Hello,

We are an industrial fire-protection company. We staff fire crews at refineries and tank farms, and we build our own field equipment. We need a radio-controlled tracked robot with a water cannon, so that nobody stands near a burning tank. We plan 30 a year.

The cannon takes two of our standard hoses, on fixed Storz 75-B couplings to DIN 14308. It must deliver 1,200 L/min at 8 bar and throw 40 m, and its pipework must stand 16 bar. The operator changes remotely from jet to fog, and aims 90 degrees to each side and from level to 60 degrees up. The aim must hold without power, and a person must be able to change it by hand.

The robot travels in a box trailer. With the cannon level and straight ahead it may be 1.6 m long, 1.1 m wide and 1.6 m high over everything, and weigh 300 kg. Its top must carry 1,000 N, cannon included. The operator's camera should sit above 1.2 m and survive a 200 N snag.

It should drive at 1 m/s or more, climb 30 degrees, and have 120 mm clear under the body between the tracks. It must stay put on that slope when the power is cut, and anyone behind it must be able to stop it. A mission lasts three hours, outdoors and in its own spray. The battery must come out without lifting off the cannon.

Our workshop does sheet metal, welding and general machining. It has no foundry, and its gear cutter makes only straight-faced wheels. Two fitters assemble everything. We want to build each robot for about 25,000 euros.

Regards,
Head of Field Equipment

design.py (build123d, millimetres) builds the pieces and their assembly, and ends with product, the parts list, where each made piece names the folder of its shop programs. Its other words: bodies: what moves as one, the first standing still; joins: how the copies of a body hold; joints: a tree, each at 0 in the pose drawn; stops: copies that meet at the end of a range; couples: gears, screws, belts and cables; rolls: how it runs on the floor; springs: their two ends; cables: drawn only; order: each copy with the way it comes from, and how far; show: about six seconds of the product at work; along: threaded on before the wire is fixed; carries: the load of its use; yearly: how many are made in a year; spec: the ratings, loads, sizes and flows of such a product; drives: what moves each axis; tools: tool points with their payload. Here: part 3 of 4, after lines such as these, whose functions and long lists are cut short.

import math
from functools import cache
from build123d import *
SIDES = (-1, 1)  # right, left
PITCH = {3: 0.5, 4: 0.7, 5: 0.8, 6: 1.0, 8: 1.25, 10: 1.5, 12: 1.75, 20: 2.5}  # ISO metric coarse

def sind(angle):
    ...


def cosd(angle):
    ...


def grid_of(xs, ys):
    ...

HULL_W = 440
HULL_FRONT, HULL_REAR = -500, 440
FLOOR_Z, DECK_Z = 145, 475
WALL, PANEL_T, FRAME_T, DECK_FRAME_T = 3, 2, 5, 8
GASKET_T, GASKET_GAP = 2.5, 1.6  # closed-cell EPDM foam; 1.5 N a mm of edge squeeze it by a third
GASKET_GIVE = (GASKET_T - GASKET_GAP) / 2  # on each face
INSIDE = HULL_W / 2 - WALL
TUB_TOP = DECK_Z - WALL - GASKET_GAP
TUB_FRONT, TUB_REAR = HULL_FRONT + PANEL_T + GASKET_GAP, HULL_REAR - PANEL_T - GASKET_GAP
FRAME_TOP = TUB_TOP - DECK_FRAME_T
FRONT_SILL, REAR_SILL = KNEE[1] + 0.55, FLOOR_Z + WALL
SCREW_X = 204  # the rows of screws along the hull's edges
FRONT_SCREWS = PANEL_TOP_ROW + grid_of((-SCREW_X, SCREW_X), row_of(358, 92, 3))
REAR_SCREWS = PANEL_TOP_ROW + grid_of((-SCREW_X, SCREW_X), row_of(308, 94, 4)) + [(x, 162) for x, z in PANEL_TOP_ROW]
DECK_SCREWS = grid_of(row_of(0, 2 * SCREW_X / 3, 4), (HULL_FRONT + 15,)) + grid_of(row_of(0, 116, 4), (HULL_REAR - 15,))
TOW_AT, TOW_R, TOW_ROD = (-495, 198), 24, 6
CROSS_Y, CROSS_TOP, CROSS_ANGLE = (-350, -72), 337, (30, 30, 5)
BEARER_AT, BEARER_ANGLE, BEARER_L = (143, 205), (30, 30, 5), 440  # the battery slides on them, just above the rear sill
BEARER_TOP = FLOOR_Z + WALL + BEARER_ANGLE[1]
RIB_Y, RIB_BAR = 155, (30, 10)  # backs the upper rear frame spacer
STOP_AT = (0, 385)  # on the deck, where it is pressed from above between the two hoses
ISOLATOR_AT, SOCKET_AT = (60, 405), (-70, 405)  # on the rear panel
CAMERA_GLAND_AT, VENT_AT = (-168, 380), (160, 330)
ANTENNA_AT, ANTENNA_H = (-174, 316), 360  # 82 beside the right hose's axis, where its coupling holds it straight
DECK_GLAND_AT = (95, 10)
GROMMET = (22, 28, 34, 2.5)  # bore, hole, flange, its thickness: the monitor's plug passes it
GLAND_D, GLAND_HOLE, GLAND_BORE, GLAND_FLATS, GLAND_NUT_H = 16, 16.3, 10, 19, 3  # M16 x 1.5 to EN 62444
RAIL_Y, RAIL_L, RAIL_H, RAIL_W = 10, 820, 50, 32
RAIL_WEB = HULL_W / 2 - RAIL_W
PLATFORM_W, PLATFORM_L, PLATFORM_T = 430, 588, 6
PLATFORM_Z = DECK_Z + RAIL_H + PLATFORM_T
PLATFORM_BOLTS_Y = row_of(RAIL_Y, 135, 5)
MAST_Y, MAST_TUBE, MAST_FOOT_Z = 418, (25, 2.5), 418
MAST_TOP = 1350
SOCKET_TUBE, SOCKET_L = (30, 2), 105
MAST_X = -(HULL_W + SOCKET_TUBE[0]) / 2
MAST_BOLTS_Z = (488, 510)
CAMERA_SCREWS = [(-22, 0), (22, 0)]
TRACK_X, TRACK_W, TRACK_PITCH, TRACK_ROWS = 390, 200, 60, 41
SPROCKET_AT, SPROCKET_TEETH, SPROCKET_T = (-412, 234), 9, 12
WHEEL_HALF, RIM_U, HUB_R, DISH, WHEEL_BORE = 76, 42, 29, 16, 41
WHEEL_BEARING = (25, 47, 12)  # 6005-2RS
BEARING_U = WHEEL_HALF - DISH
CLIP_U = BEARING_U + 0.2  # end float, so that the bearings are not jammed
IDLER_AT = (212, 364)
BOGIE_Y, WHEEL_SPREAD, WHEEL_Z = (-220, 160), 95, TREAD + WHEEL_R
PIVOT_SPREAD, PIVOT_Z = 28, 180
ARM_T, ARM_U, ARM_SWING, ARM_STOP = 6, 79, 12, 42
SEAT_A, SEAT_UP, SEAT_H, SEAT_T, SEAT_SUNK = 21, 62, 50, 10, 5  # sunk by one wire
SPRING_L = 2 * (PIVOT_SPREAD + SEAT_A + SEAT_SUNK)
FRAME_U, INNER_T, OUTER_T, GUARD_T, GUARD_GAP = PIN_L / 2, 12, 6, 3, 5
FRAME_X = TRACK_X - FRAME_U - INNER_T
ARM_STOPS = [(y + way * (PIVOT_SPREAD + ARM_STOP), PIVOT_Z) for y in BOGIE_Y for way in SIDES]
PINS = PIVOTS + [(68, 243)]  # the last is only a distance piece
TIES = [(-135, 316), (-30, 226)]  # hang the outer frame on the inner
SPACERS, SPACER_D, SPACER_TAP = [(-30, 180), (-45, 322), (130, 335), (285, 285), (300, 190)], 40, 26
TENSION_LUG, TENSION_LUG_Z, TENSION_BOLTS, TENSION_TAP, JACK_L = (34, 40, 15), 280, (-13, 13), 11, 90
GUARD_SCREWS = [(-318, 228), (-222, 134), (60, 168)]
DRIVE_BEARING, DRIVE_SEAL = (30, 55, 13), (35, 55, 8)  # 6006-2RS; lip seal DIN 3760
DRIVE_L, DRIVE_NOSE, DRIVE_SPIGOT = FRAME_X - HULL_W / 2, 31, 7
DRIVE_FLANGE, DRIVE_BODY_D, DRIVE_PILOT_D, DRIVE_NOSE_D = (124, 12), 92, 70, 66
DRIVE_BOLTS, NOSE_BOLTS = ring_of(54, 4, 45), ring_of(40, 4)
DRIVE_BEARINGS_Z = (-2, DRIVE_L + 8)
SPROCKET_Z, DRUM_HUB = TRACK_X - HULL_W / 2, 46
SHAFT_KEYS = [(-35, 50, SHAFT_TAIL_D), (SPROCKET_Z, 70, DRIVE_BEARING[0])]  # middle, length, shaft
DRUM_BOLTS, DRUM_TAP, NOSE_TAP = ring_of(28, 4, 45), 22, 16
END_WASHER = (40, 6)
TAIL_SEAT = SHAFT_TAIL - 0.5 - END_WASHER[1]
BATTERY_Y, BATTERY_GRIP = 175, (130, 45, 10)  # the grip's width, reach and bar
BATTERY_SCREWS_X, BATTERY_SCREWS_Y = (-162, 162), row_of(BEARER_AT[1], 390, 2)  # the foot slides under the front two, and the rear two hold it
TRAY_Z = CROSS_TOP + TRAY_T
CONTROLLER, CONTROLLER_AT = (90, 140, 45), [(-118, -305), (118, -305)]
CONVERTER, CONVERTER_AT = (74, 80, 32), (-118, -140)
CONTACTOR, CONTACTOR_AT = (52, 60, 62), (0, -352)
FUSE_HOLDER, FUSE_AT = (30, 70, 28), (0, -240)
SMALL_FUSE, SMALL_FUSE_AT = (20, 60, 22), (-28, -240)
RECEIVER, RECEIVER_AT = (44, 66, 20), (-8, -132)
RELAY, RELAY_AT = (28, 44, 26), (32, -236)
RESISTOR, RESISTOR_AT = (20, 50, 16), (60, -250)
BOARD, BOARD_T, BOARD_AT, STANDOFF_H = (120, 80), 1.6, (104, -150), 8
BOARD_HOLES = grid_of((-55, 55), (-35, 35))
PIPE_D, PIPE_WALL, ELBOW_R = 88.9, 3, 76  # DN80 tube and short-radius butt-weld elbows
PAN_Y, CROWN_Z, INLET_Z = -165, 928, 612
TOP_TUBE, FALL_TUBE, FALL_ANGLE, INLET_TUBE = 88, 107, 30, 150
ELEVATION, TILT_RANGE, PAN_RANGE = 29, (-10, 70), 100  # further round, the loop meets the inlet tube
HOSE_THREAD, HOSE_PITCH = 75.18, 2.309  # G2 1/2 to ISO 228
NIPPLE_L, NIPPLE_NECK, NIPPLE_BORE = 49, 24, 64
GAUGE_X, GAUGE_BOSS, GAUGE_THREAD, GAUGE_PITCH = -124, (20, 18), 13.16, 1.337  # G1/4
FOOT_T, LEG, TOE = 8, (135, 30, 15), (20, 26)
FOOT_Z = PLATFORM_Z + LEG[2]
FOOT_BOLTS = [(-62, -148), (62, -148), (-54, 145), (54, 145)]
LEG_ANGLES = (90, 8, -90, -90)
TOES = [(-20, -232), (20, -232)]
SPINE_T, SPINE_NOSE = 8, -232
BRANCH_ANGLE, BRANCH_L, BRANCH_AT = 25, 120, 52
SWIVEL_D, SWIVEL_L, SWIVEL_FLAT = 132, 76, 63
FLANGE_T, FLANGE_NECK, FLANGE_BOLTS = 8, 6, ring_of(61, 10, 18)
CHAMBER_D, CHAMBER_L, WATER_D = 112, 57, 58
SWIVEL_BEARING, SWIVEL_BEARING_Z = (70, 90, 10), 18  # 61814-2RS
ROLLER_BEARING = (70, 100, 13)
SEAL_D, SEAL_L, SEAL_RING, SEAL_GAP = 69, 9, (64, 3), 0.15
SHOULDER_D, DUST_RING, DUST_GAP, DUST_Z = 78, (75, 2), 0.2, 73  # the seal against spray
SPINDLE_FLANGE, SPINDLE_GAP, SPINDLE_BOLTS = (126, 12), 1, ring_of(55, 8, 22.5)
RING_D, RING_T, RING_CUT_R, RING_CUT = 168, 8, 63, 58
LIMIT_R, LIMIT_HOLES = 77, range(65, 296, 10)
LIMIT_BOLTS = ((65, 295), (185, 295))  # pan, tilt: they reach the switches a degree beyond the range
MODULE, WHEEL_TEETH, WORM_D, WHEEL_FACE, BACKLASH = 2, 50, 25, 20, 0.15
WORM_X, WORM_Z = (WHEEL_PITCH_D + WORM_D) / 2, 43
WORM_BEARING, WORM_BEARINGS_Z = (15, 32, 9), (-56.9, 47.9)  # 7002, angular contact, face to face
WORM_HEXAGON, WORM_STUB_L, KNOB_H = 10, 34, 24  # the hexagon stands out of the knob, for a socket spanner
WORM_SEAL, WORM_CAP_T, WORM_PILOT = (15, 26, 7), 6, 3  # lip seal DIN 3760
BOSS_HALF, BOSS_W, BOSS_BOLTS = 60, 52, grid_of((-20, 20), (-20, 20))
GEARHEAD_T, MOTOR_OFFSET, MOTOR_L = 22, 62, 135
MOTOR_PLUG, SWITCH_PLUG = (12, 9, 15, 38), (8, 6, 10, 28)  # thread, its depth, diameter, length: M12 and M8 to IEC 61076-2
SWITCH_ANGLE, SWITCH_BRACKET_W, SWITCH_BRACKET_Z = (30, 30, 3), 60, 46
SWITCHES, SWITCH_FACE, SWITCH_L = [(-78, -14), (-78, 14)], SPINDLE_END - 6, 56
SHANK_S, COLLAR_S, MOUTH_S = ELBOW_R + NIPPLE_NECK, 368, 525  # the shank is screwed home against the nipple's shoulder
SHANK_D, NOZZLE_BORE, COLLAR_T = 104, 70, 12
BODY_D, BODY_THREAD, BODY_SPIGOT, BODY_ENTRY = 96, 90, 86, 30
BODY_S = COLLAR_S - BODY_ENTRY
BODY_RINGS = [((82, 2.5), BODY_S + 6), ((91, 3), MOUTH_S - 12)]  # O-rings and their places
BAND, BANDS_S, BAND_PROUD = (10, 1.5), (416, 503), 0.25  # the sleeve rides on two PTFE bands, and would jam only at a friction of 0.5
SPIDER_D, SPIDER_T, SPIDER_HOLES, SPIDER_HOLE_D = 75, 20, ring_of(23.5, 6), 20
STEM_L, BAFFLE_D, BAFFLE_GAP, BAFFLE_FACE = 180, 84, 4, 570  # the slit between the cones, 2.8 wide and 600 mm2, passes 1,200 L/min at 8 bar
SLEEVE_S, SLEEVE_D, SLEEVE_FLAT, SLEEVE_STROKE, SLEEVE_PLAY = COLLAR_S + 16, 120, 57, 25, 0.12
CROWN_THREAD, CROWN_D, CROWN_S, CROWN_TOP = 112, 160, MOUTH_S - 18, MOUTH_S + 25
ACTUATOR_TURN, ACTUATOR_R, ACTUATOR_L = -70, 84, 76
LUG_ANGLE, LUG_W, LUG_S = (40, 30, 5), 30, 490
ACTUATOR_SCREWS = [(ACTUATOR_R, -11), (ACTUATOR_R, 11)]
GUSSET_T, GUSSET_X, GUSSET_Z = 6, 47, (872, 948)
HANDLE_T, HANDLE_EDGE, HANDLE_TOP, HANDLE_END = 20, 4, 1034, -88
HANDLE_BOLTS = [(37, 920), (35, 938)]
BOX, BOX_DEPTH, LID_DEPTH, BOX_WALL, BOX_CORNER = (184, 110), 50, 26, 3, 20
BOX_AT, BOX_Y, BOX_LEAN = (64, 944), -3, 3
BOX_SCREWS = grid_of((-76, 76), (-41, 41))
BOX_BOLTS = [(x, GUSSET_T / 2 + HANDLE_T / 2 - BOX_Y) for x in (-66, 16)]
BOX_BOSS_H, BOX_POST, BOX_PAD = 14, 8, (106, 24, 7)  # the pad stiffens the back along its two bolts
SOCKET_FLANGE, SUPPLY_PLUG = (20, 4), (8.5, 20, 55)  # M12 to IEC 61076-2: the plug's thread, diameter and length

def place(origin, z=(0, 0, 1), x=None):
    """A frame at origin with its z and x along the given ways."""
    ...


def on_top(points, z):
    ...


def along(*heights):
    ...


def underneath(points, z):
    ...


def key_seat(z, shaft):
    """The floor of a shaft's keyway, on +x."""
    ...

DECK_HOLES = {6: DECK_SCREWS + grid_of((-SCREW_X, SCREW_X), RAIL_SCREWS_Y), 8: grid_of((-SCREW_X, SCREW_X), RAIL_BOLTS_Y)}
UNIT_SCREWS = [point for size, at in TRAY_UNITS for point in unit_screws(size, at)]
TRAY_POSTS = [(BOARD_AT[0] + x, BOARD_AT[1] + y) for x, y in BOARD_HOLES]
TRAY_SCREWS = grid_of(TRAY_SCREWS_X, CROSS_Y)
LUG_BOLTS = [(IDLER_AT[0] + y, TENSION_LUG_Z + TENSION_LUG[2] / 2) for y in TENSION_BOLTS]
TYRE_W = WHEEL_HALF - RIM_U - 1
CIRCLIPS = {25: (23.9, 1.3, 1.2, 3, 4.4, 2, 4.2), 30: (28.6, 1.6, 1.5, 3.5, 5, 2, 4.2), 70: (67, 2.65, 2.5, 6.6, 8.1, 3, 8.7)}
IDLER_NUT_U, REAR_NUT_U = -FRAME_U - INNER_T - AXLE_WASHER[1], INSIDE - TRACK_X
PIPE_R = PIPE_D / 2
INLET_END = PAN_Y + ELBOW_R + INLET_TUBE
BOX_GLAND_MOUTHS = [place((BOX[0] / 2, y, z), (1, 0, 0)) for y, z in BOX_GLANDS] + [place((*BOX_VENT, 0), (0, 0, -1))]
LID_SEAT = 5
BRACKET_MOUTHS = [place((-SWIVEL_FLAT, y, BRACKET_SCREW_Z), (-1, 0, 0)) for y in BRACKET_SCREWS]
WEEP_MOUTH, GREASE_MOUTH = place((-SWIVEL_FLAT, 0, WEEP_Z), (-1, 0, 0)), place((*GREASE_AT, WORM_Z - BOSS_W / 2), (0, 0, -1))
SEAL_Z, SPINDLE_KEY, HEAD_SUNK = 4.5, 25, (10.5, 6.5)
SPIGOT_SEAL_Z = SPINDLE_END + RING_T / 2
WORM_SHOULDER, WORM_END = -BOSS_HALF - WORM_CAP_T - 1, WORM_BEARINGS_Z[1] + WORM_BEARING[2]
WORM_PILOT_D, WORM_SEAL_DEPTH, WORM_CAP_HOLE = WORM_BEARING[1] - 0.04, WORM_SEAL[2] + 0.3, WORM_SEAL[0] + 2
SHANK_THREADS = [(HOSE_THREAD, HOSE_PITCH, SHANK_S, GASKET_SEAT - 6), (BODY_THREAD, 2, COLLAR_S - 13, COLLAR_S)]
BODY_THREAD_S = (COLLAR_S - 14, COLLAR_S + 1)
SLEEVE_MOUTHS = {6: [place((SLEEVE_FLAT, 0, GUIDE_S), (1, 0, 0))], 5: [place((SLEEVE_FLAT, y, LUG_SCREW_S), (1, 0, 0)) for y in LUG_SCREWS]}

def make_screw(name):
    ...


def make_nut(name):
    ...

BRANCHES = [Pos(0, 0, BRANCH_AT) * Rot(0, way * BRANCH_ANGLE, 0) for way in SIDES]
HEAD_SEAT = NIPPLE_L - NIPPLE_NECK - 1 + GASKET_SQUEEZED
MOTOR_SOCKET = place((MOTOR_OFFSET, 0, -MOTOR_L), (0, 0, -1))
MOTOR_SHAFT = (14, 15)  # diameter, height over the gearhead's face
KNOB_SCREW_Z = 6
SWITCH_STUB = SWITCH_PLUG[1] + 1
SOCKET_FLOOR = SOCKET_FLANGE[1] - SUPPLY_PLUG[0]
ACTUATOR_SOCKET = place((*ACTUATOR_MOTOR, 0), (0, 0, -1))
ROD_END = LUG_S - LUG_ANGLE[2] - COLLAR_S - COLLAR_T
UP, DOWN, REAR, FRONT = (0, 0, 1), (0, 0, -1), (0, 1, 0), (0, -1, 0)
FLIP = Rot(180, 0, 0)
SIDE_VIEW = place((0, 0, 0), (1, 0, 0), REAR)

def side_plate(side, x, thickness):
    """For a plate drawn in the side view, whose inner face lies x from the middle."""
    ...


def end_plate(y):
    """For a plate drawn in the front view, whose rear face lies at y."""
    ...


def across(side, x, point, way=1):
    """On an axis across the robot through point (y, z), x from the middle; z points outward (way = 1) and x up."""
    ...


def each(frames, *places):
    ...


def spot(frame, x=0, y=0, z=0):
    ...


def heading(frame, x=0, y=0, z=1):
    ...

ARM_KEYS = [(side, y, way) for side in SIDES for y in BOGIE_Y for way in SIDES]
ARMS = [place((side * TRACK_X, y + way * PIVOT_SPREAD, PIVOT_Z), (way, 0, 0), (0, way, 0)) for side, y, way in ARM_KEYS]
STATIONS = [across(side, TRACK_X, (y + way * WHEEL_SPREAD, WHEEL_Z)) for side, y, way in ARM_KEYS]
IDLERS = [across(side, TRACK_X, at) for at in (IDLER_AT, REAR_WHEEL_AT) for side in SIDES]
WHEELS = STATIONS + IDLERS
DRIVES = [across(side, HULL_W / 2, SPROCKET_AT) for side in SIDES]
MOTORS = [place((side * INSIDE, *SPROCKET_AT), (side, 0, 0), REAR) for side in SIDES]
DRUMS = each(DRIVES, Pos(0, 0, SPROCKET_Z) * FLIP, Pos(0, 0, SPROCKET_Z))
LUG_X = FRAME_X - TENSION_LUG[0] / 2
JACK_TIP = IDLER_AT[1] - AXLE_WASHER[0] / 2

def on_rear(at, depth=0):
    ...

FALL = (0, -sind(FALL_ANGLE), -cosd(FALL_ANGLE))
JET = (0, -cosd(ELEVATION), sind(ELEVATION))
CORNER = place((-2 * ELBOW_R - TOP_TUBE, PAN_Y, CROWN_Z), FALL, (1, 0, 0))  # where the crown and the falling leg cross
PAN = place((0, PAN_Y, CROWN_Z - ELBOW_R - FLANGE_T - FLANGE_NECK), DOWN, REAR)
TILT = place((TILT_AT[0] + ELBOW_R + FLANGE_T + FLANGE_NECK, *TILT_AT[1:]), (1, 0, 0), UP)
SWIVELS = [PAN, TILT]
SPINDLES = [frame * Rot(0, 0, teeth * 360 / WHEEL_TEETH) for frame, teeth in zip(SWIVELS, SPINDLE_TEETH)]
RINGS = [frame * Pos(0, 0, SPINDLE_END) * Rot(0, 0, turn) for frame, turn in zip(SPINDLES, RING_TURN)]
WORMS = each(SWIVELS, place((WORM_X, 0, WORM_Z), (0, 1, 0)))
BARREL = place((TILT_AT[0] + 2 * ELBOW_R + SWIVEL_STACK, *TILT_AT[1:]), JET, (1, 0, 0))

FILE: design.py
NOZZLE = BARREL * Rot(0, 0, ACTUATOR_TURN)
ACTUATOR = NOZZLE * Pos(ACTUATOR_R, 0, COLLAR_S + COLLAR_T)
WORM_CAPS = each(WORMS, *along(-BOSS_HALF))
KNOBS = each(WORMS, Pos(0, 0, WORM_SHOULDER - 1) * FLIP)
PROXIMITY = each(SWIVELS, *on_top(SWITCHES, SWITCH_FACE))
SLEEVE_LUG = NOZZLE * place((SLEEVE_FLAT, 0, LUG_S), (0, 1, 0))
INLET = place((0, INLET_END, INLET_Z), REAR)
COLLECTOR = INLET * Pos(0, 0, NIPPLE_NECK + 1)
COUPLINGS = each([COLLECTOR], *[branch * Pos(0, 0, BRANCH_L - 8) for branch in BRANCHES])
SWITCH_BRACKETS = each(SWIVELS, place((-SWIVEL_FLAT, 0, SWITCH_BRACKET_Z), (0, 1, 0), (-1, 0, 0)))
BOX_FRAME = place((BOX_AT[0], PAN_Y + BOX_Y, BOX_AT[1]), (cosd(BOX_LEAN), 0, -sind(BOX_LEAN)), (-sind(BOX_LEAN), 0, -cosd(BOX_LEAN)))
BOARDS = [Pos(*BOARD_AT, TRAY_Z + STANDOFF_H), BOX_FRAME * Pos(0, 0, BOX_WALL + BOX_BOSS_H)]
SUPPLY = BOX_FRAME * BOX_GLAND_MOUTHS[2]
GAUGE_SEAT = CROWN_Z + PIPE_R - PIPE_WALL - 1.5
CAP = Pos(MAST_X, MAST_Y, MAST_TOP)
LIMIT_SPOTS = [ring * Pos(LIMIT_R * cosd(a), LIMIT_R * sind(a), 0) for ring, angles in zip(RINGS, LIMIT_BOLTS) for a in angles]

PLACES = {
    "Floor": [SIDE_VIEW],
    "Hull side": [side_plate(side, INSIDE, WALL) for side in SIDES],
    "Side rib": [Pos(side * (INSIDE - RIB_BAR[0] / 2), RIB_Y, REAR_SILL) for side in SIDES],
    "Front frame": [end_plate(TUB_FRONT + FRAME_T)],
    "Rear frame": [end_plate(TUB_REAR)],
    "Deck frame": along(FRAME_TOP),
    "Cross member": [place((0, y - CROSS_ANGLE[0] / 2, CROSS_TOP), (-1, 0, 0), REAR) for y in CROSS_Y],
    "Battery bearer": [place((side * BEARER_AT[0], BEARER_AT[1], BEARER_TOP), (0, side, 0), (side, 0, 0)) for side in SIDES],
    "Tow ring": [across(side, (HULL_W + TOW_ROD) / 2, TOW_AT) for side in SIDES],
    "Front gasket": [end_plate(TUB_FRONT + GASKET_GIVE)],
    "Front panel": [SIDE_VIEW],
    "Rear gasket": [end_plate(TUB_REAR + GASKET_T - GASKET_GIVE)],
    "Rear panel": [end_plate(HULL_REAR)],
    "Front panel screw, thread lock": [place((x, HULL_FRONT, z), FRONT) for x, z in FRONT_SCREWS],
    "Rear panel screw, thread lock": [on_rear(at) for at in REAR_SCREWS],
    "Deck gasket": along(TUB_TOP - GASKET_GIVE),
    "Gasket washer": [place((x, TUB_FRONT, z), FRONT) for x, z in FRONT_SCREWS] + [place((x, TUB_REAR, z), REAR) for x, z in REAR_SCREWS]
    + on_top(DECK_HOLES[6], TUB_TOP),
    "Rail bolt washer": on_top(DECK_HOLES[8], TUB_TOP),
    "Deck": along(DECK_Z - WALL),
    "Deck screw, thread lock": on_top(DECK_SCREWS, DECK_Z),
    "Rail": [place((side * RAIL_WEB, RAIL_Y, DECK_Z), (0, -side, 0), (side, 0, 0)) for side in SIDES],
    "Rail bolt": on_top(DECK_HOLES[8], DECK_Z + WALL),
    "Rail screw": on_top(DECK_HOLES[6][len(DECK_SCREWS):], DECK_Z + WALL),
    "Platform": along(PLATFORM_Z - PLATFORM_T),
    "Platform bolt": on_top(grid_of((-SCREW_X, SCREW_X), PLATFORM_BOLTS_Y), PLATFORM_Z),
    "Platform nut": underneath(grid_of((-SCREW_X, SCREW_X), PLATFORM_BOLTS_Y), DECK_Z + RAIL_H - WALL),
    "Mast socket": [Pos(MAST_X, MAST_Y, MAST_FOOT_Z)],
    "Mast": [Pos(MAST_X, MAST_Y, MAST_FOOT_Z)],
    "Mast cap": [CAP],
    "Mast plug": [Pos(MAST_X, MAST_Y, MAST_FOOT_Z)],
    "Mast bolt": [across(-1, HULL_W / 2 + SOCKET_TUBE[0], (MAST_Y, z)) for z in MAST_BOLTS_Z],
    "Mast nut": [across(-1, HULL_W / 2, (MAST_Y, z), -1) for z in MAST_BOLTS_Z],
    "Camera": each([CAP], *along(WALL)),
    "Camera screw, thread lock": each([CAP], *underneath(CAMERA_SCREWS, 0)),
    "Antenna": on_top([ANTENNA_AT], DECK_Z),
    "Cable gland": [Pos(*DECK_GLAND_AT, DECK_Z), on_rear(CAMERA_GLAND_AT), *each([BOX_FRAME], *BOX_GLAND_MOUTHS[:2])],
    "Grommet": on_top([DECK_GLAND_AT], PLATFORM_Z),
    "Breather vent": [on_rear(VENT_AT), BOX_FRAME * BOX_GLAND_MOUTHS[-1]],
    "Gland nut": underneath([DECK_GLAND_AT, ANTENNA_AT], DECK_Z - WALL) + [on_rear(at, PANEL_T) for at in (CAMERA_GLAND_AT, VENT_AT)]
    + [BOX_FRAME * mouth * Pos(0, 0, -BOX_WALL - 1) * FLIP for mouth in BOX_GLAND_MOUTHS],
    "Emergency stop button": on_top([STOP_AT], DECK_Z),
    "Battery isolator": [on_rear(ISOLATOR_AT)],
    "Charging socket": [on_rear(SOCKET_AT)],
    "Panel nut": underneath([STOP_AT], DECK_Z - WALL) + [on_rear(at, PANEL_T) for at in (ISOLATOR_AT, SOCKET_AT)],
    "Battery": [Pos(0, BATTERY_Y, BEARER_TOP)],
    "Battery stud, thread lock": on_top(grid_of(BATTERY_SCREWS_X, BATTERY_SCREWS_Y[:1]), BEARER_TOP),
    "Battery screw": on_top(grid_of(BATTERY_SCREWS_X, BATTERY_SCREWS_Y[1:]), BEARER_TOP + WALL),
    "Electronics tray": along(CROSS_TOP),
    "Tray screw, thread lock": on_top(TRAY_SCREWS, TRAY_Z),
    "Motor controller": on_top(CONTROLLER_AT, TRAY_Z),
    "Converter": on_top([CONVERTER_AT], TRAY_Z),
    "Contactor": on_top([CONTACTOR_AT], TRAY_Z),
    "Main fuse": on_top([FUSE_AT], TRAY_Z),
    "Converter fuse": on_top([SMALL_FUSE_AT], TRAY_Z),
    "Radio receiver": on_top([RECEIVER_AT], TRAY_Z),
    "Precharge relay": on_top([RELAY_AT], TRAY_Z),
    "Precharge resistor": on_top([RESISTOR_AT], TRAY_Z),
    "Unit screw": on_top(UNIT_SCREWS, TRAY_Z + 2),
    "Standoff": on_top(TRAY_POSTS, TRAY_Z),
    "Drive board": BOARDS[:1],
    "Monitor board": BOARDS[1:],
    "Board screw": each(BOARDS, *on_top(BOARD_HOLES, BOARD_T)),

    "Track motor": MOTORS,
    "Track motor output": each(DRIVES, *along(-WALL)),
    "Drive housing": DRIVES,
    "Drive bolt": each(DRIVES, *on_top(DRIVE_BOLTS, DRIVE_FLANGE[1])),
    "Drive bearing outer": each(DRIVES, *along(*DRIVE_BEARINGS_Z)),
    "Drive bearing inner": each(DRIVES, *along(*DRIVE_BEARINGS_Z)),
    "Drive seal": each(DRIVES, *along(DRIVE_L + DRIVE_NOSE - DRIVE_SEAL[2])),
    "Drive shaft": DRIVES,
    "Drive circlip": each(DRIVES, Pos(0, 0, DRIVE_BEARINGS_Z[0]) * FLIP),
    "Gearbox key": each(DRIVES, key_seat(SHAFT_KEYS[0][0], SHAFT_KEYS[0][2]).location),
    "Sprocket key": each(DRIVES, key_seat(SHAFT_KEYS[1][0], SHAFT_KEYS[1][2]).location),
    "Sprocket": each(DRIVES, *along(SPROCKET_Z - SPROCKET_T / 2)),
    "Sprocket drum": DRUMS,
    "Drum screw": each(DRUMS, *on_top(DRUM_BOLTS[0::2], DRUM_HUB)),
    "End washer": each(DRIVES, *along(SPROCKET_Z + DRUM_HUB)),
    "End screw, thread lock": each(DRIVES, *along(SPROCKET_Z + DRUM_HUB + END_WASHER[1])),
    "Tail screw, thread lock": each(DRIVES, Pos(0, 0, TAIL_SEAT) * FLIP),
    "Frame spacer": [across(side, HULL_W / 2, at) for side in SIDES for at in SPACERS],
    "Hull spacer screw": [across(side, INSIDE, at, -1) for side in SIDES for at in SPACERS],
    "Frame spacer screw": [across(side, FRAME_X + INNER_T, at) for side in SIDES for at in SPACERS],
    "Inner frame": [side_plate(side, FRAME_X, INNER_T) for side in SIDES],
    "Nose screw": each(DRIVES, *on_top(NOSE_BOLTS, DRIVE_L + INNER_T)),
    "Tension lug": [place((side * LUG_X, IDLER_AT[0], TENSION_LUG_Z), UP, (side, 0, 0)) for side in SIDES],
    "Tension lug screw": [across(side, FRAME_X + INNER_T, at) for side in SIDES for at in LUG_BOLTS],
    "Tension screw": [place((side * LUG_X, IDLER_AT[0], JACK_TIP - JACK_L), DOWN) for side in SIDES],
    "Tension nut": [place((side * LUG_X, IDLER_AT[0], TENSION_LUG_Z), DOWN, REAR) for side in SIDES],
    "Pivot pin": [across(side, TRACK_X - FRAME_U, at) for side in SIDES for at in PINS],
    "Inner pin screw, thread lock": [across(side, FRAME_X, at, -1) for side in SIDES for at in PINS],
    "Outer pin screw, thread lock": [across(side, TRACK_X + FRAME_U + OUTER_T, at) for side in SIDES for at in PINS],
    "Stop screw": [across(side, TRACK_X - FRAME_U, at) for side in SIDES for at in ARM_STOPS],
    "Stop nut": [across(side, FRAME_X, at, -1) for side in SIDES for at in ARM_STOPS],
    "Frame tie": [across(side, TRACK_X - FRAME_U, at) for side in SIDES for at in TIES],
    "Inner tie screw": [across(side, FRAME_X, at, -1) for side in SIDES for at in TIES],
    "Outer tie screw": [across(side, TRACK_X + FRAME_U + OUTER_T, at) for side in SIDES for at in TIES],
    "Arm plate": each(ARMS, *along(-ARM_U - ARM_T, ARM_U)),
    "Spring seat": each(ARMS, place((SEAT_A + SEAT_T, SEAT_UP, 0), (-1, 0, 0), (0, 0, 1))),
    "Arm bush": each(ARMS, Pos(0, 0, -ARM_U - ARM_T) * FLIP, Pos(0, 0, ARM_U + ARM_T)),
    "Bogie spring": [place((side * TRACK_X, y - SPRING_L / 2, PIVOT_Z + SEAT_UP), REAR) for side in SIDES for y in BOGIE_Y],
    "Road wheel": WHEELS[:-2],
    "Rear wheel": WHEELS[-2:],
    "Road tyre": each(WHEELS[:-2], *along(-RIM_U - TYRE_W, RIM_U)),
    "Rear tyre": each(WHEELS[-2:], *along(-RIM_U - TYRE_W, RIM_U)),
    "Wheel bearing outer": each(WHEELS, *along(-BEARING_U, BEARING_U - WHEEL_BEARING[2])),
    "Wheel bearing inner": each(WHEELS, *along(-BEARING_U, BEARING_U - WHEEL_BEARING[2])),
    "Wheel circlip": each(WHEELS, *along(CLIP_U)),
    "Wheel axle": STATIONS,
    "Axle screw, thread lock": each(STATIONS, Pos(0, 0, -ARM_U - ARM_T) * FLIP, Pos(0, 0, ARM_U + ARM_T)),
    "Idler axle": IDLERS[:2],
    "Rear axle": IDLERS[2:],
    "Axle washer": each(IDLERS[:2], *along(IDLER_NUT_U)),
    "Axle sleeve": each(IDLERS[2:], *along(REAR_NUT_U + WALL)),
    "Axle nut": each(IDLERS[:2], Pos(0, 0, IDLER_NUT_U) * FLIP) + each(IDLERS[2:], Pos(0, 0, REAR_NUT_U) * FLIP),
    "Outer frame": [side_plate(side, TRACK_X + FRAME_U, OUTER_T) for side in SIDES],
    "Guard spacer": [across(side, TRACK_X + FRAME_U + OUTER_T, at) for side in SIDES for at in GUARD_SCREWS],
    "Track guard": [side_plate(side, TRACK_X + FRAME_U + OUTER_T + GUARD_GAP, GUARD_T) for side in SIDES],
    "Guard screw": [across(side, TRACK_X + FRAME_U + OUTER_T + GUARD_GAP + GUARD_T, at) for side in SIDES for at in GUARD_SCREWS],
    "Rubber track": [Pos(side * TRACK_X, 0, 0) * SIDE_VIEW for side in SIDES],

    "Foot plate": along(FOOT_Z),
    "Toe": on_top(TOES, PLATFORM_Z),
    "Spine": [Pos(-SPINE_T / 2, 0, 0) * SIDE_VIEW],
    "Leg": [Pos(x, y, PLATFORM_Z) * Rot(0, 0, turn) for (x, y), turn in zip(FOOT_BOLTS, LEG_ANGLES)],
    "Foot bolt": on_top(FOOT_BOLTS, FOOT_Z + FOOT_T),
    "Foot nut": underneath(FOOT_BOLTS, PLATFORM_Z - PLATFORM_T),
    "Elbow": [place((0, PAN_Y, INLET_Z + ELBOW_R), DOWN, REAR), place((0, PAN_Y, CROWN_Z - ELBOW_R), UP, (-1, 0, 0)),
              place((-ELBOW_R - TOP_TUBE, PAN_Y, CROWN_Z), (-1, 0, 0), FALL), CORNER * Pos(0, 0, ELBOW_R + FALL_TUBE),
              place(spot(BARREL, -ELBOW_R), (1, 0, 0), JET)],
    "Inlet tube": [INLET * Pos(0, 0, -INLET_TUBE)],
    "Riser tube": [Pos(0, PAN_Y, INLET_Z + ELBOW_R)],
    "Top tube": [place((-ELBOW_R, PAN_Y, CROWN_Z), (-1, 0, 0), UP)],
    "Fall tube": [CORNER * Pos(0, 0, ELBOW_R)],
    "Nipple": [INLET, BARREL * Pos(0, 0, ELBOW_R)],
    "Hose gasket": [INLET * Pos(0, 0, NIPPLE_L), BARREL * Pos(0, 0, ELBOW_R + NIPPLE_L)],
    "Collecting head": [COLLECTOR],
    "Head nut": [COLLECTOR],
    "Storz coupling": COUPLINGS,
    "Gauge boss": [Pos(GAUGE_X, PAN_Y, GAUGE_SEAT)],
    "Pressure gauge": [Pos(GAUGE_X, PAN_Y, GAUGE_SEAT + GAUGE_BOSS[1])],
    "Gusset": [end_plate(PAN_Y + GUSSET_T / 2)],
    "Carry handle": [end_plate(PAN_Y + GUSSET_T / 2 + HANDLE_T)],
    "Handle screw": [place((x, PAN_Y - GUSSET_T / 2, z), FRONT) for x, z in HANDLE_BOLTS],
    "Control box": [BOX_FRAME],
    "Box seal washer": each([BOX_FRAME], *on_top(BOX_BOLTS, BOX_PAD[2])),
    "Box bolt": each([BOX_FRAME], *on_top(BOX_BOLTS, BOX_PAD[2] + 1)),
    "Board insert": each([BOARDS[1]], *on_top(BOARD_HOLES, 0)),
    "Lid insert": each([BOX_FRAME], *on_top(BOX_SCREWS, BOX_DEPTH)),
    "Box gasket": each([BOX_FRAME], *along(BOX_DEPTH)),
    "Box lid": each([BOX_FRAME], *along(BOX_DEPTH + GASKET_GAP)),
    "Lid screw": each([BOX_FRAME], *on_top(BOX_SCREWS, BOX_DEPTH + GASKET_GAP + LID_SEAT)),
    "Supply socket": [SUPPLY],
    "Supply plug": each([SUPPLY], *along(SOCKET_FLOOR)),

    "Loop flange": SWIVELS,
    "Flange bolt": each(SWIVELS, *underneath(FLANGE_BOLTS, -FLANGE_T)),
    "Swivel housing": SWIVELS,
    "Spindle": SPINDLES,
    "Spindle screw": each(SPINDLES, *underneath(SPINDLE_BOLTS, SWIVEL_L + SPINDLE_GAP + HEAD_SUNK[1])),
    "Spindle O-ring": each(SWIVELS, *along(SEAL_Z)),
    "Spigot O-ring": each(SWIVELS, *along(SPIGOT_SEAL_Z)),
    "Dust O-ring": each(SWIVELS, *along(DUST_Z)),
    "Swivel bearing outer": each(SWIVELS, *along(SWIVEL_BEARING_Z)),
    "Swivel bearing inner": each(SWIVELS, *along(SWIVEL_BEARING_Z)),
    "Roller bearing outer": each(SWIVELS, *along(CHAMBER_L)),
    "Roller bearing inner": each(SWIVELS, *along(CHAMBER_L)),
    "Grease nipple": each(SWIVELS, GREASE_MOUTH),
    "Spindle circlip": each(SWIVELS, Pos(0, 0, SWIVEL_BEARING_Z) * FLIP),
    "Spindle key": each(SPINDLES, key_seat(WORM_Z, SWIVEL_BEARING[0]).location),
    "Worm wheel": each(SPINDLES, *along(WORM_Z)),
    "Limit ring": RINGS,
    "Limit bolt": each(LIMIT_SPOTS, FLIP),
    "Limit nut": each(LIMIT_SPOTS, *along(RING_T)),
    "Worm": WORMS,
    "Worm bearing outer": each(WORMS, *along(*WORM_BEARINGS_Z)),
    "Worm bearing inner": each(WORMS, *along(*WORM_BEARINGS_Z)),
    "Worm cap": WORM_CAPS,
    "Worm seal": each(WORM_CAPS, Pos(0, 0, WORM_PILOT - WORM_SEAL_DEPTH + WORM_SEAL[2]) * FLIP),
    "Worm cap screw": each(WORM_CAPS, *underneath(BOSS_BOLTS, -WORM_CAP_T)),
    "Handwheel": KNOBS,
    "Handwheel set screw": each(KNOBS, place((WORM_HEXAGON / 2 + 5, 0, KNOB_SCREW_Z), (1, 0, 0))),
    "Pan motor": each(WORMS[:1], *along(BOSS_HALF)),
    "Pan motor shaft": each(WORMS[:1], *along(BOSS_HALF)),
    "Tilt motor": each(WORMS[1:], *along(BOSS_HALF)),
    "Tilt motor shaft": each(WORMS[1:], *along(BOSS_HALF)),
    "Monitor motor screw": each(WORMS, *on_top(BOSS_BOLTS, BOSS_HALF + GEARHEAD_T)),
    "Worm screw, thread lock": each(WORMS, *along(BOSS_HALF + MOTOR_SHAFT[1])),
    "Switch bracket": SWITCH_BRACKETS,
    "Bracket screw": each(SWIVELS, *[mouth * Pos(0, 0, SWITCH_ANGLE[2]) for mouth in BRACKET_MOUTHS]),
    "Proximity switch": PROXIMITY,
    "Switch plug": each(PROXIMITY, Pos(0, 0, SWITCH_PLUG[1] - SWITCH_L) * FLIP),
    "Motor plug": each(each(WORMS, Pos(0, 0, BOSS_HALF) * MOTOR_SOCKET) + [ACTUATOR * ACTUATOR_SOCKET], *along(1)),
    "Switch nut": each(SWIVELS, *underneath(SWITCHES, SWITCH_BRACKET_Z)),
    "Switch lock nut": each(SWIVELS, *on_top(SWITCHES, SWITCH_BRACKET_Z + SWITCH_ANGLE[2])),

    "Nozzle shank": [NOZZLE],
    "Nozzle body": [NOZZLE],
    "Shank O-ring": each([NOZZLE], *along(BODY_RINGS[0][1])),
    "Sleeve O-ring": each([NOZZLE], *along(BODY_RINGS[1][1])),
    "Guide band": each([NOZZLE], *along(*[s - BAND[0] / 2 for s in BANDS_S])),
    "Spider": each([NOZZLE], *along(BODY_S)),
    "Stem": each([NOZZLE], *along(BODY_S + SPIDER_T)),
    "Stem screw": [NOZZLE * Pos(0, 0, BODY_S) * FLIP],
    "Baffle": [NOZZLE],
    "Baffle screw": each([NOZZLE], *along(BAFFLE_FACE + 4)),
    "Actuator collar": each([NOZZLE], *along(COLLAR_S)),
    "Nozzle sleeve": [NOZZLE],
    "Fog ring": [NOZZLE],
    "Guide screw": each([NOZZLE], *SLEEVE_MOUTHS[6]),
    "Sleeve lug": [SLEEVE_LUG],
    "Lug screw": each([NOZZLE], *[mouth * Pos(0, 0, LUG_ANGLE[2]) for mouth in SLEEVE_MOUTHS[5]]),
    "Sleeve actuator": [ACTUATOR],
    "Actuator rod": [ACTUATOR],
    "Actuator screw": each([NOZZLE], *underneath(ACTUATOR_SCREWS, COLLAR_S)),

    "Rod screw": [NOZZLE * Pos(ACTUATOR_R, 0, LUG_S)],
}

SCREWS = {
    "Front panel screw, thread lock": "ISO7380 M5x10", "Rear panel screw, thread lock": "ISO7380 M5x10", "Deck screw, thread lock": "ISO4017 M6x12",
    "Rail bolt": "ISO4762 M8x16", "Rail screw": "ISO4762 M6x16",
    "Platform bolt": "ISO4017 M8x20", "Mast bolt": "ISO4017 M6x40", "Camera screw, thread lock": "ISO4762 M4x10", "Battery screw": "ISO4017 M6x12",
    "Tray screw, thread lock": "ISO7380 M5x12",
    "Unit screw": "ISO4762 M4x8", "Board screw": "ISO4762 M3x6", "Drive bolt": "ISO4762 M8x30", "Drum screw": "ISO4762 M8x70",
    "End screw, thread lock": "ISO4017 M10x25", "Tail screw, thread lock": "ISO4762 M10x25",
    "Hull spacer screw": "ISO4762 M12x25", "Frame spacer screw": "ISO4762 M12x30", "Inner tie screw": "ISO4762 M12x30", "Outer tie screw": "ISO4017 M12x25",
    "Nose screw": "ISO4762 M8x25", "Tension screw": "ISO4017 M10x90", "Tension lug screw": "ISO4762 M6x20",
    "Inner pin screw, thread lock": "ISO4762 M8x25", "Outer pin screw, thread lock": "ISO7380 M8x20", "Stop screw": "ISO4762 M10x25",
    "Axle screw, thread lock": "ISO7380 M10x20",
    "Guard screw": "ISO7380 M6x14", "Foot bolt": "ISO4017 M10x45", "Handle screw": "ISO4762 M6x20", "Box bolt": "ISO7380 M5x16", "Lid screw": "ISO4762 M4x12",
    "Flange bolt": "ISO4017 M5x16", "Spindle screw": "ISO4762 M6x12", "Limit bolt": "ISO4017 M6x16", "Worm cap screw": "ISO4017 M5x16",
    "Handwheel set screw": "ISO4026 M5x5",
    "Monitor motor screw": "ISO4762 M5x30", "Worm screw, thread lock": "ISO4762 M4x35", "Bracket screw": "ISO4762 M4x10", "Stem screw": "ISO4762 M8x35",
    "Baffle screw": "ISO4017 M8x50", "Guide screw": "ISO4762 M6x12",
    "Lug screw": "ISO4762 M5x12", "Actuator screw": "ISO4762 M5x20", "Rod screw": "ISO4762 M6x16",
}
NUT_SIZES = {"Platform nut": "ISO7040 M8", "Mast nut": "ISO7040 M6", "Tension nut": "ISO4032 M10", "Axle nut": "ISO7040 M20",
             "Foot nut": "ISO7040 M10", "Stop nut": "ISO7040 M10", "Limit nut": "ISO7040 M6", "Switch nut": "ISO4035 M12x1",
             "Switch lock nut": "ISO4035 M12x1"}


def placed(name, piece=None):
    """The copies of a piece; screws and nuts come from their lists."""
    if piece is None:
        piece = make_screw(SCREWS[name]) if name in SCREWS else make_nut(NUT_SIZES[name])
    return [at * piece for at in PLACES[name]]


# ---- What the pieces are ----
STEEL, STAINLESS, LIGHT, EPDM = "mild steel S235", "stainless steel 304", "aluminium 6061-T6", "rubber EPDM"
SLATE, ASH, COAL, RED, BLACK = "#4b606c paint", "#9a9f98 paint", "#26282a paint", "#c8202c paint", "#1d1d1f paint"
ANODISED, BEARING_STEEL = "black anodised", "bearing steel 100Cr6"
MADE = [
    (STEEL, SLATE, ["Floor", "Hull side", "Side rib", "Mast socket", "Front frame", "Rear frame", "Deck frame", "Cross member", "Battery bearer", "Front panel",
                    "Rear panel"]),
    (STEEL, "#47545a paint", ["Rail", "Mast", "Mast cap", "Track guard"]),
    (STEEL, ASH, ["Arm plate", "Spring seat"]),
    (LIGHT, ASH, ["Outer frame"]),
    (LIGHT, COAL, ["Inner frame"]),
    (STEEL, "zinc steel", ["Tension lug", "Axle washer", "End washer", "Guard spacer", "Switch bracket"]),
    ("aluminium 5052-H32", SLATE, ["Deck"]),
    ("aluminium 5052-H32", "#50575a paint", ["Platform"]),
    ("aluminium 5052-H32", "aluminium", ["Electronics tray"]),
    ("steel C45", "zinc steel", ["Sprocket", "Drive shaft", "Pivot pin", "Wheel axle", "Idler axle", "Rear axle"]),
    ("stainless steel 420", "stainless steel", ["Worm"]),
    ("spring steel", "blackened steel", ["Bogie spring"]),
    (STAINLESS, "stainless steel", ["Spindle", "Stem"]),
    (STAINLESS, RED, ["Foot plate", "Toe", "Spine", "Inlet tube", "Riser tube", "Top tube", "Fall tube", "Nipple", "Gauge boss", "Gusset", "Loop flange",
                      "Limit ring"]),
    (LIGHT, RED, ["Swivel housing"]),
    (LIGHT, "#ddd5d2 paint", ["Leg"]),
    (LIGHT, "aluminium", ["Actuator collar", "Sleeve lug", "Spider"]),
    (LIGHT, ANODISED, ["Drive housing", "Frame spacer", "Frame tie", "Axle sleeve", "Sprocket drum", "Road wheel", "Rear wheel", "Carry handle", "Worm cap",
                       "Nozzle shank", "Nozzle body", "Nozzle sleeve", "Fog ring", "Baffle"]),
    ("foam", "black rubber", ["Front gasket", "Rear gasket", "Deck gasket"]),
    (EPDM, "black rubber", ["Box gasket", "Hose gasket"]),
    ("rubber NR", "black rubber", ["Road tyre", "Rear tyre"]),
    ("PA12", "#222224 plastic", ["Control box"]),
    ("PA12", "#f2683c plastic", ["Box lid"]),
    ("FR4", "green", ["Drive board", "Monitor board"]),
]


def thread(male, d, pitch, frame, start, end):
    return {"male": male, "d": d, "pitch": pitch, "from": spot(frame, z=start), "to": spot(frame, z=end)}


def sockets(mouths, size, depth):
    return [thread(False, size, PITCH[size], mouth, 0, -depth) for mouth in mouths]


def unit(name, material, finish, grams, threads=()):
    return {"bought": name, "material": material, "finish": finish, "grams": grams, "threads": list(threads)}


HERE = Pos(0, 0, 0)
THREADS = {
    "Nipple": [thread(True, HOSE_THREAD, HOSE_PITCH, HERE, NIPPLE_NECK + 5, NIPPLE_L)],
    "Gauge boss": [thread(False, GAUGE_THREAD, GAUGE_PITCH, HERE, 0, GAUGE_BOSS[1])],
    "Nozzle shank": [thread(False, d, pitch, HERE, start, end) for d, pitch, start, end in SHANK_THREADS],
    "Nozzle body": [thread(True, BODY_THREAD, 2, HERE, *BODY_THREAD_S)],
    "Nozzle sleeve": [thread(True, CROWN_THREAD, 2, HERE, CROWN_S + 4, MOUTH_S)],
    "Fog ring": [thread(False, CROWN_THREAD, 2, HERE, CROWN_S, MOUTH_S - 3.5)],
}
TRACK_MOTOR = "right-angle brushless gear motor 110 N m, 48 V 1.6 kW 3300 rpm, gearbox 25:1, hollow shaft 25, spring brake, encoder"
# Pan: 0.255 N m x 14 x 0.8 x 50 x 0.42 = 60 N m, where recoil and a side slope of 30 degrees ask 58. Tilt: 0.159 x 34 x 0.75 x 50 x 0.42 = 85.
PAN_MOTOR, TILT_MOTOR = [f"DC gear motor 24 V {watts} W 3000 rpm, gearhead {ratio}:1, suppressed, with encoder, IP67" for watts, ratio in ((80, 14), (50, 34))]
COLLECTING_HEAD = "collecting head, two inlets with a clapper valve, swivel nut 2.5 inch BSP, 16 bar"
SLEEVE_ACTUATOR = "linear actuator 24 V 445 N, stroke 25, self-locking screw, limit switches, potentiometer, suppressed, IP67"
M16, M22 = [thread(True, GLAND_D, 1.5, HERE, 0, -12)], [thread(True, 22, 1.5, HERE, 0, -14)]


def plug_thread(male, size, frame=HERE):
    """On a socket's stub, or in the plug that is screwed onto it."""
    return thread(male, size[0], 1, frame, int(male), size[1] + male)


DRY_SCREWS = ("Battery screw", "Tray screw, thread lock", "Unit screw", "Board screw", "Hull spacer screw", "Tail screw, thread lock")
FRAME_SCREWS = ("Drive bolt", "Drum screw", "End screw, thread lock", "Frame spacer screw", "Nose screw", "Stop screw", "Stop nut", "Tension screw",
                "Tension nut", "Tension lug screw", "Axle nut", "Inner tie screw", "Outer tie screw", "Inner pin screw, thread lock")
BOUGHT = {
    "Tow ring": unit("welded round ring 6 x 42, breaking load 12 kN", STAINLESS, "stainless steel", 34),
    "Rubber track": unit(f"endless rubber track {TRACK_W} x {TRACK_PITCH} x {TRACK_ROWS}, aramid cords, rod drive", "rubber NR", "#3b322e rubber", 11500),
    "Track motor": unit(TRACK_MOTOR, "aluminium", BLACK, 10500, sockets(on_top(DRIVE_BOLTS, 0), 8, 18)),
    "Track motor output": unit(TRACK_MOTOR, "steel C45", "steel", 600),
    "Drive seal": unit("rotary shaft seal 35 x 55 x 8, DIN 3760 AS", "rubber NBR", "black rubber", 18),
    "Worm seal": unit("rotary shaft seal 15 x 26 x 7, DIN 3760 AS", "rubber NBR", "black rubber", 5.5),
    "Worm wheel": unit(f"throated worm wheel, module {MODULE}, {WHEEL_TEETH} teeth, for a one-start right-hand worm {WORM_D}, supplied bored 70 H7 and keyed",
                       "phosphor bronze", "bronze", 850),
    "Grease nipple": unit("grease nipple DIN 71412 A, M6 x 1", STAINLESS, "stainless steel", 3.1, [thread(True, 6, 1, HERE, 0, -5.5)]),
    "Guide band": {**unit(f"split guide band {BAND[0]} x {BAND[1]} for a bore of {BODY_D}", "PTFE", "brown plastic", 10), "flexible": True},
    "Arm bush": unit("flanged plain bush 16 x 18 x 6, flange 24", "phosphor bronze", "bronze", 5),
    "Gearbox key": unit(f"parallel key DIN6885 A 8 x 7 x {SHAFT_KEYS[0][1]}", "steel C45", "steel", 24),
    "Sprocket key": unit(f"parallel key DIN6885 A 8 x 7 x {SHAFT_KEYS[1][1]}", "steel C45", "steel", 30),
    "Spindle key": unit(f"parallel key DIN6885 A 8 x 7 x {SPINDLE_KEY}", "stainless steel 316", "stainless steel", 10),
    "Battery": unit("lithium battery pack 48 V 90 Ah in a steel case, with BMS protection and thermistor, 150 A lasting, 300 A peak, "
                    "shrouded plugs of 175 A and 20 A at its rear face", "steel", BLACK, 36000),
    "Battery stud, thread lock": unit("shoulder screw DIN 923 M6 x 3", "steel", "zinc steel", 6, [thread(True, 6, 1, HERE, 0, -9)]),
    "Motor controller": unit("brushless motor controller 48 V 50 A, 100 A peak, battery current limit 80 A, brake output, encoder input, RS-485", "aluminium",
                             ANODISED, 750),
    "Converter": unit("DC-DC converter 48 V to 24 V 15 A, fused", "aluminium", "aluminium", 340),
    "Contactor": unit("DC contactor 48 V 150 A with a mirror contact, coil 24 V", "PA6", "black plastic", 430),
    "Precharge relay": unit("DC relay 60 V 10 A, coil 24 V", "PA6", "black plastic", 40),
    "Precharge resistor": unit("wirewound resistor 22 ohm 50 W in an aluminium case", "aluminium", "aluminium", 32),
    "Main fuse": unit("fuse 125 A 58 V in its holder", "PA6", "black plastic", 80),
    "Converter fuse": unit("fuse 10 A 58 V in its holder", "PA6", "black plastic", 30),
    "Radio receiver": unit("radio receiver 2.4 GHz with video link, 24 V, antenna socket", "aluminium", ANODISED, 90),
    "Antenna": unit("whip antenna 2.4 GHz, bulkhead M16", "TPU", "black plastic", 90, [thread(True, GLAND_D, 1.5, HERE, 0, -14)]),
    "Camera": unit("camera 24 V 3 W, IP67", "aluminium", BLACK, 300, sockets(underneath(CAMERA_SCREWS, 0), 4, 9)),
    "Emergency stop button": unit("emergency stop button 22 mm, twist release, 2 NC 24 V 2 A DC-13, IP65", "PA6", "red plastic", 56, M22),
    "Battery isolator": unit("battery isolator switch 48 V 150 A, 22 mm panel hole", "PA6", "red plastic", 120, M22),
    "Charging socket": unit("charging socket 2-pole 58 V 20 A with cap, 22 mm panel hole", "PA6", "black plastic", 40, M22),
    "Panel nut": unit("fixing ring M22 x 1.5", "PA6", "grey plastic", 4, [thread(False, 22, 1.5, HERE, 0, 6)]),
    "Cable gland": unit("cable gland M16 x 1.5 with a multi-hole seal, IP68", "PA6", "black plastic", 9, M16),
    "Gland nut": unit("lock nut M16 x 1.5 for glands", "brass", "nickel", 3, [thread(False, GLAND_D, 1.5, HERE, 0, GLAND_NUT_H)]),
    "Grommet": unit(f"open grommet, bore {GROMMET[0]}, for a hole of {GROMMET[1]} in plate {PLATFORM_T}", EPDM, "black rubber", 4),
    "Supply socket": unit("panel socket M12, keyed, 2 x 12 A and 2 signal poles, M16 x 1.5, IP67", "brass", "nickel", 18,
                          M16 + [thread(False, 12, 1, HERE, SOCKET_FLANGE[1], SOCKET_FLOOR)]),
    "Supply plug": unit("cable plug M12, keyed, 2 x 12 A and 2 signal poles, IP67", "TPU", "black plastic", 26, [thread(True, 12, 1, HERE, 0, SUPPLY_PLUG[0])]),
    "Motor plug": unit("moulded cable plug M12, keyed, 2 x 6 A and 4 signal poles, IP67", "TPU", "black plastic", 12, [plug_thread(False, MOTOR_PLUG)]),
    "Switch plug": unit("moulded cable plug M8, keyed, 3 poles, IP67", "TPU", "black plastic", 4, [plug_thread(False, SWITCH_PLUG)]),
    "Gasket washer": {"bought": "ISO7089 M6", "material": STAINLESS, "finish": "stainless steel"},
    "Rail bolt washer": {"bought": "ISO7089 M8", "material": STAINLESS, "finish": "stainless steel"},
    "Mast plug": unit("ribbed insert for square tube 25 x 2.5, with a cable hole", "TPE", "black rubber", 6),
    "Box seal washer": unit("bonded seal for M5, 10 x 5.7 x 1", STAINLESS, "stainless steel", 0.4),
    "Breather vent": unit("membrane breather vent M16 x 1.5, IP68", "brass", "brass", 24, M16),
    "Standoff": unit("board pillar M3, 8 high, with a stud of 6", "brass", "brass", 1.8,
                     [thread(True, 3, 0.5, HERE, 0, -6), *sockets(along(STANDOFF_H), 3, 6)]),
    "Elbow": unit("butt-weld elbow 90 degrees, 88.9 x 3, short radius", STAINLESS, RED, 760),
    "Collecting head": unit(COLLECTING_HEAD, "aluminium A356", RED, 1400,
                            [thread(True, HOSE_THREAD, HOSE_PITCH, at, BRANCH_L - 8, BRANCH_L + 12) for at in BRANCHES]),
    "Head nut": unit(COLLECTING_HEAD, "aluminium A356", RED, 240, [thread(False, HOSE_THREAD, HOSE_PITCH, HERE, 0, HEAD_SEAT - 6)]),
    "Storz coupling": unit("Storz 75-B fixed coupling DIN 14308, 2.5 inch BSP female, with its seals", LIGHT, "aluminium", 480,
                           [thread(False, HOSE_THREAD, HOSE_PITCH, HERE, 0, 20)]),
    "Pressure gauge": unit("glycerine pressure gauge 63, 0 to 16 bar, G1/4 back entry", STAINLESS, "stainless steel", 210,
                           [thread(True, GAUGE_THREAD, GAUGE_PITCH, HERE, 0, -11)]),
    "Pan motor": unit(PAN_MOTOR, "aluminium", BLACK, 1300, [plug_thread(True, MOTOR_PLUG, MOTOR_SOCKET)]),
    "Pan motor shaft": unit(PAN_MOTOR, "steel C45", "steel", 22),
    "Tilt motor": unit(TILT_MOTOR, "aluminium", BLACK, 1200, [plug_thread(True, MOTOR_PLUG, MOTOR_SOCKET)]),
    "Tilt motor shaft": unit(TILT_MOTOR, "steel C45", "steel", 22),
    "Handwheel": unit("star handwheel 46, hexagon bore 10, brass hub tapped M5", "PA6-GF30", "black plastic", 40,
                      sockets([place((11, 0, KNOB_SCREW_Z), (1, 0, 0))], 5, 6)),
    "Proximity switch": unit("inductive proximity switch M12 x 1, 24 V NPN, range 4 mm, IP67", "brass", "nickel", 30,
                             [thread(True, 12, 1, HERE, 0, SWITCH_STUB - SWITCH_L), plug_thread(True, SWITCH_PLUG, Pos(0, 0, SWITCH_STUB - SWITCH_L) * FLIP)]),
    "Sleeve actuator": unit(SLEEVE_ACTUATOR, "aluminium", BLACK, 380,
                            sockets(underneath([(0, y) for x, y in ACTUATOR_SCREWS], 0), 5, 12) + [plug_thread(True, MOTOR_PLUG, ACTUATOR_SOCKET)]),
    "Actuator rod": unit(SLEEVE_ACTUATOR, STAINLESS, "stainless steel", 70, sockets(along(ROD_END), 6, 14)),
    "Board insert": {"bought": "INSERT M3x6"},
    "Lid insert": {"bought": "INSERT M4x8"},
    **{name: {"bought": f"ORING {ring[0]}x{ring[1]}", "material": EPDM} for name, ring in
       (("Spindle O-ring", SEAL_RING), ("Spigot O-ring", SEAL_RING), ("Shank O-ring", BODY_RINGS[0][0]), ("Sleeve O-ring", BODY_RINGS[1][0]))},
    "Dust O-ring": {"bought": "ORING {}x{}".format(*DUST_RING), "material": "rubber NBR"},
    **{name: {**unit("shaft circlip DIN 471 {} x {}, groove {} x {}".format(d, CIRCLIPS[d][2], *CIRCLIPS[d][:2]), "spring steel", "blackened steel", grams),
              "flexible": True}
       for name, d, grams in (("Wheel circlip", 25, 1.8), ("Drive circlip", 30, 3.3), ("Spindle circlip", 70, 22))},
    **{f"{name} bearing {ring}": unit("{}, {} x {} x {}".format(kind, *size), steel, "steel", round(grams * part))
       for name, kind, size, steel, grams in (("Wheel", "ball bearing 6005-2RS", WHEEL_BEARING, BEARING_STEEL, 80),
                                              ("Drive", "ball bearing 6006-2RS", DRIVE_BEARING, BEARING_STEEL, 116),
                                              ("Worm", "angular contact ball bearing 7002-B-2RS", WORM_BEARING, BEARING_STEEL, 30),
                                              ("Swivel", "stainless ball bearing 61814-2RS", SWIVEL_BEARING, "stainless steel 420", 140),
                                              ("Roller", "sealed crossed roller bearing, static rating 27.7 kN", ROLLER_BEARING, BEARING_STEEL, 350))
       for ring, part in (("inner", 0.35), ("outer", 0.65))},
    **{name: {"bought": size, **({"finish": "zinc steel"} if name in DRY_SCREWS + FRAME_SCREWS else {"material": STAINLESS, "finish": "stainless steel"})}
       for name, size in {**SCREWS, **NUT_SIZES}.items()},
}
PIECES = {name: {"folder": name.lower().replace(" ", "_"), "material": material, "finish": finish, **({"threads": THREADS[name]} if name in THREADS else {})}
          for material, finish, names in MADE for name in names}


# ---- What moves as one ----
def share(k, count, *names):
    """The copies that belong to the k-th of count like units."""
    return [f"{name}-{k * len(PLACES[name]) // count + i + 1}" for name in names for i in range(len(PLACES[name]) // count)]


def every(*names):
    return share(0, 1, *names)


SIDE_NAMES, SWIVEL_NAMES = ("right", "left"), ("pan", "tilt")
ARM_NAMES = [f"{side} arm {n}" for side in SIDE_NAMES for n in (1, 2, 3, 4)]
WHEEL_NAMES = [name.replace("arm", "wheel") for name in ARM_NAMES] + [f"{side} {kind}" for kind in ("idler", "rear wheel") for side in SIDE_NAMES]
WHEEL_SIDES = [SIDE_NAMES.index(name.split()[0]) for name in WHEEL_NAMES]
RIMS = [share(k, 10, "Road wheel", "Road tyre") for k in range(10)] + [share(k, 2, "Rear wheel", "Rear tyre") for k in range(2)]
AXLES = every("Wheel axle", "Idler axle", "Rear axle")
SPROCKET_PARTS = ("Drive shaft", "Track motor output", "Drive bearing inner", "Drive circlip", "Gearbox key", "Sprocket key", "Sprocket", "Sprocket drum",
                  "Drum screw", "End washer", "End screw, thread lock", "Tail screw, thread lock")
SPINDLE_PARTS = ("Spindle", "Spindle screw", "Spindle O-ring", "Spigot O-ring", "Dust O-ring", "Swivel bearing inner", "Roller bearing inner",
                 "Spindle circlip", "Spindle key", "Worm wheel", "Limit ring", "Limit bolt", "Limit nut")
WORM_PARTS = ("Worm", "Worm bearing inner", "Handwheel", "Handwheel set screw", "Worm screw, thread lock")
GEAR_MOTORS = [every(f"{name} motor", f"{name} motor shaft") for name in ("Pan", "Tilt")]
BOX_FITTINGS = ["Cable gland-3", "Cable gland-4", "Supply socket-1", "Breather vent-2"]
GLAND_NUTS = every("Gland nut")
BODIES = {
    "hull": ["Floor-1"],
    **{f"{side} sprocket": share(k, 2, *SPROCKET_PARTS) for k, side in enumerate(SIDE_NAMES)},
    **{name: share(k, 8, "Arm plate", "Spring seat", "Arm bush", "Wheel axle", "Axle screw, thread lock") + share(k, 12, "Wheel bearing inner", "Wheel circlip")
       for k, name in enumerate(ARM_NAMES)},
    **{name: RIMS[k] + share(k, 12, "Wheel bearing outer") for k, name in enumerate(WHEEL_NAMES)},
    "turret": ["Elbow-2", "Elbow-3", "Elbow-4", "Motor plug-1", "Motor plug-2", *BOX_FITTINGS, *GLAND_NUTS[4:], *share(1, 2, "Board screw"), *every(
        "Top tube", "Fall tube", "Gauge boss", "Pressure gauge", "Gusset", "Carry handle", "Handle screw", "Control box", "Box seal washer", "Box bolt",
        "Board insert", "Lid insert", "Monitor board", "Box gasket", "Box lid", "Lid screw", "Supply plug", "Loop flange", "Flange bolt", "Swivel housing",
        "Swivel bearing outer", "Roller bearing outer", "Grease nipple", "Worm bearing outer", "Worm cap", "Worm seal", "Worm cap screw", "Pan motor",
        "Tilt motor", "Monitor motor screw", "Switch bracket", "Bracket screw", "Proximity switch", "Switch plug", "Switch nut", "Switch lock nut")],
    "barrel": ["Elbow-5", "Motor plug-3", *share(1, 2, "Nipple", "Hose gasket", *SPINDLE_PARTS), *every(
        "Nozzle shank", "Nozzle body", "Shank O-ring", "Sleeve O-ring", "Guide band", "Spider", "Stem", "Stem screw", "Baffle", "Baffle screw",
        "Actuator collar", "Sleeve actuator", "Actuator screw")],
    "sleeve": every("Nozzle sleeve", "Fog ring", "Guide screw", "Sleeve lug", "Lug screw", "Actuator rod", "Rod screw"),
    **{f"{name} worm": share(k, 2, *WORM_PARTS) + GEAR_MOTORS[k][1:] for k, name in enumerate(SWIVEL_NAMES)},
}


def joined(how, one, *others):
    return [[one, other, how] for other in others]


def chained(how, *copies):
    return [[a, b, how] for a, b in zip(copies, copies[1:])]


def paired(how, hosts, guests):
    """Each host with its equal share of the guests."""
    return [[hosts[k * len(hosts) // len(guests)], guest, how] for k, guest in enumerate(guests)]


# The hull is MAG welded tight, from inside where a gasket lies; the stainless pipework is TIG welded all round.
# The barrel's nipple is tacked with the nozzle screwed home on it, so that the actuator comes to its place.
# The gear cases are filled with waterproof grease through their nipples; O-rings, guide bands and sleeve get silicone grease.
# Every screw in a tapped hole, and the nozzle's own threads, are set with medium thread lock, which also seals them; zinc-plated screws are class 8.8.
# Drive housings, frame spacers, worm caps and gear motors are bedded on flange sealant; it is not drawn
JOINS = [
    *[join for k, side in enumerate(every("Hull side")) for join in
      joined("weld", side, f"Tow ring-{k + 1}", f"Side rib-{k + 1}", *every("Floor", "Front frame", "Rear frame", "Deck frame", "Cross member"))],
    *joined("weld", "Floor-1", *every("Battery bearer", "Side rib", "Front frame", "Rear frame")),
    *joined("weld", "Deck frame-1", *every("Front frame", "Rear frame", "Side rib")),
    ["Hull side-1", "Mast socket-1", "weld"],
    *joined("weld", "Mast-1", "Mast cap-1"),
    *paired("weld", every("Spring seat"), every("Arm plate")),
    *joined("weld", "Foot plate-1", *every("Toe", "Spine")),
    *joined("weld", "Spine-1", "Elbow-1", "Inlet tube-1"),
    *chained("weld", "Nipple-1", "Inlet tube-1", "Elbow-1", "Riser tube-1", "Limit ring-1"),
    *chained("weld", "Loop flange-1", "Elbow-2", "Top tube-1", "Elbow-3", "Fall tube-1", "Elbow-4", "Loop flange-2"),
    *chained("weld", "Limit ring-2", "Elbow-5", "Nipple-2"),
    ["Top tube-1", "Gauge boss-1", "weld"], ["Elbow-2", "Gusset-1", "weld"],
    *[join for rim in RIMS for join in joined("glue", *rim)],
    *paired("press", [rim[0] for rim in RIMS], every("Wheel bearing outer")),
    *paired("press", every("Arm plate"), every("Arm bush")),
    *paired("press", every("Drive housing", "Worm cap"), every("Drive seal", "Worm seal")),
    *paired("press", every("Drive shaft"), every("Drive bearing inner")[1::2]),
    *paired("snap", AXLES + every("Drive shaft", "Spindle"), every("Wheel circlip", "Drive circlip", "Spindle circlip")),
    *paired("press", every("Worm"), every("Worm bearing inner")),
    *joined("press", "Control box-1", *every("Board insert", "Lid insert")),
    ["Nozzle body-1", "Spider-1", "press"], ["Mast-1", "Mast plug-1", "press"], ["Platform-1", "Grommet-1", "snap"],
]


def hinge(name, on, moves, frame, axis=None, **more):
    return {"name": name, "type": "hinge", "on": on, "moves": moves, "at": spot(frame), "axis": axis or heading(frame), **more}


ACROSS = [1, 0, 0]
JOINTS = [
    *[hinge(f"{side} track", "hull", f"{side} sprocket", frame, ACROSS) for side, frame in zip(SIDE_NAMES, DRIVES)],
    *[hinge(name, "hull", name, frame, range=[0, ARM_SWING]) for name, frame in zip(ARM_NAMES, ARMS)],
    *[hinge(name, on, name, frame, ACROSS) for name, on, frame in zip(WHEEL_NAMES, ARM_NAMES + ["hull"] * len(IDLERS), WHEELS)],
    hinge("pan", "hull", "turret", PAN, list(UP), range=[-PAN_RANGE, PAN_RANGE]),
    hinge("tilt", "turret", "barrel", TILT, [-1, 0, 0], range=[angle - ELEVATION for angle in TILT_RANGE]),
    *[hinge(f"{name} worm", "turret", f"{name} worm", frame) for name, frame in zip(SWIVEL_NAMES, WORMS)],
    {"name": "spray", "type": "slide", "on": "barrel", "moves": "sleeve", "at": spot(NOZZLE, z=SLEEVE_S), "axis": heading(NOZZLE), "range": [0, SLEEVE_STROKE]},
]
STOPS = [
    *[{"joint": name, "at": angle, "between": [f"Arm plate-{2 * k + (1 if side * way > 0 else 2)}", f"Stop screw-{k + 1}"]}
      for k, (name, (side, y, way)) in enumerate(zip(ARM_NAMES, ARM_KEYS)) for angle in (0, ARM_SWING)],
    *[{"joint": "spray", "at": stroke, "between": ["Guide screw-1", "Nozzle body-1"]} for stroke in (0, SLEEVE_STROKE)],
]
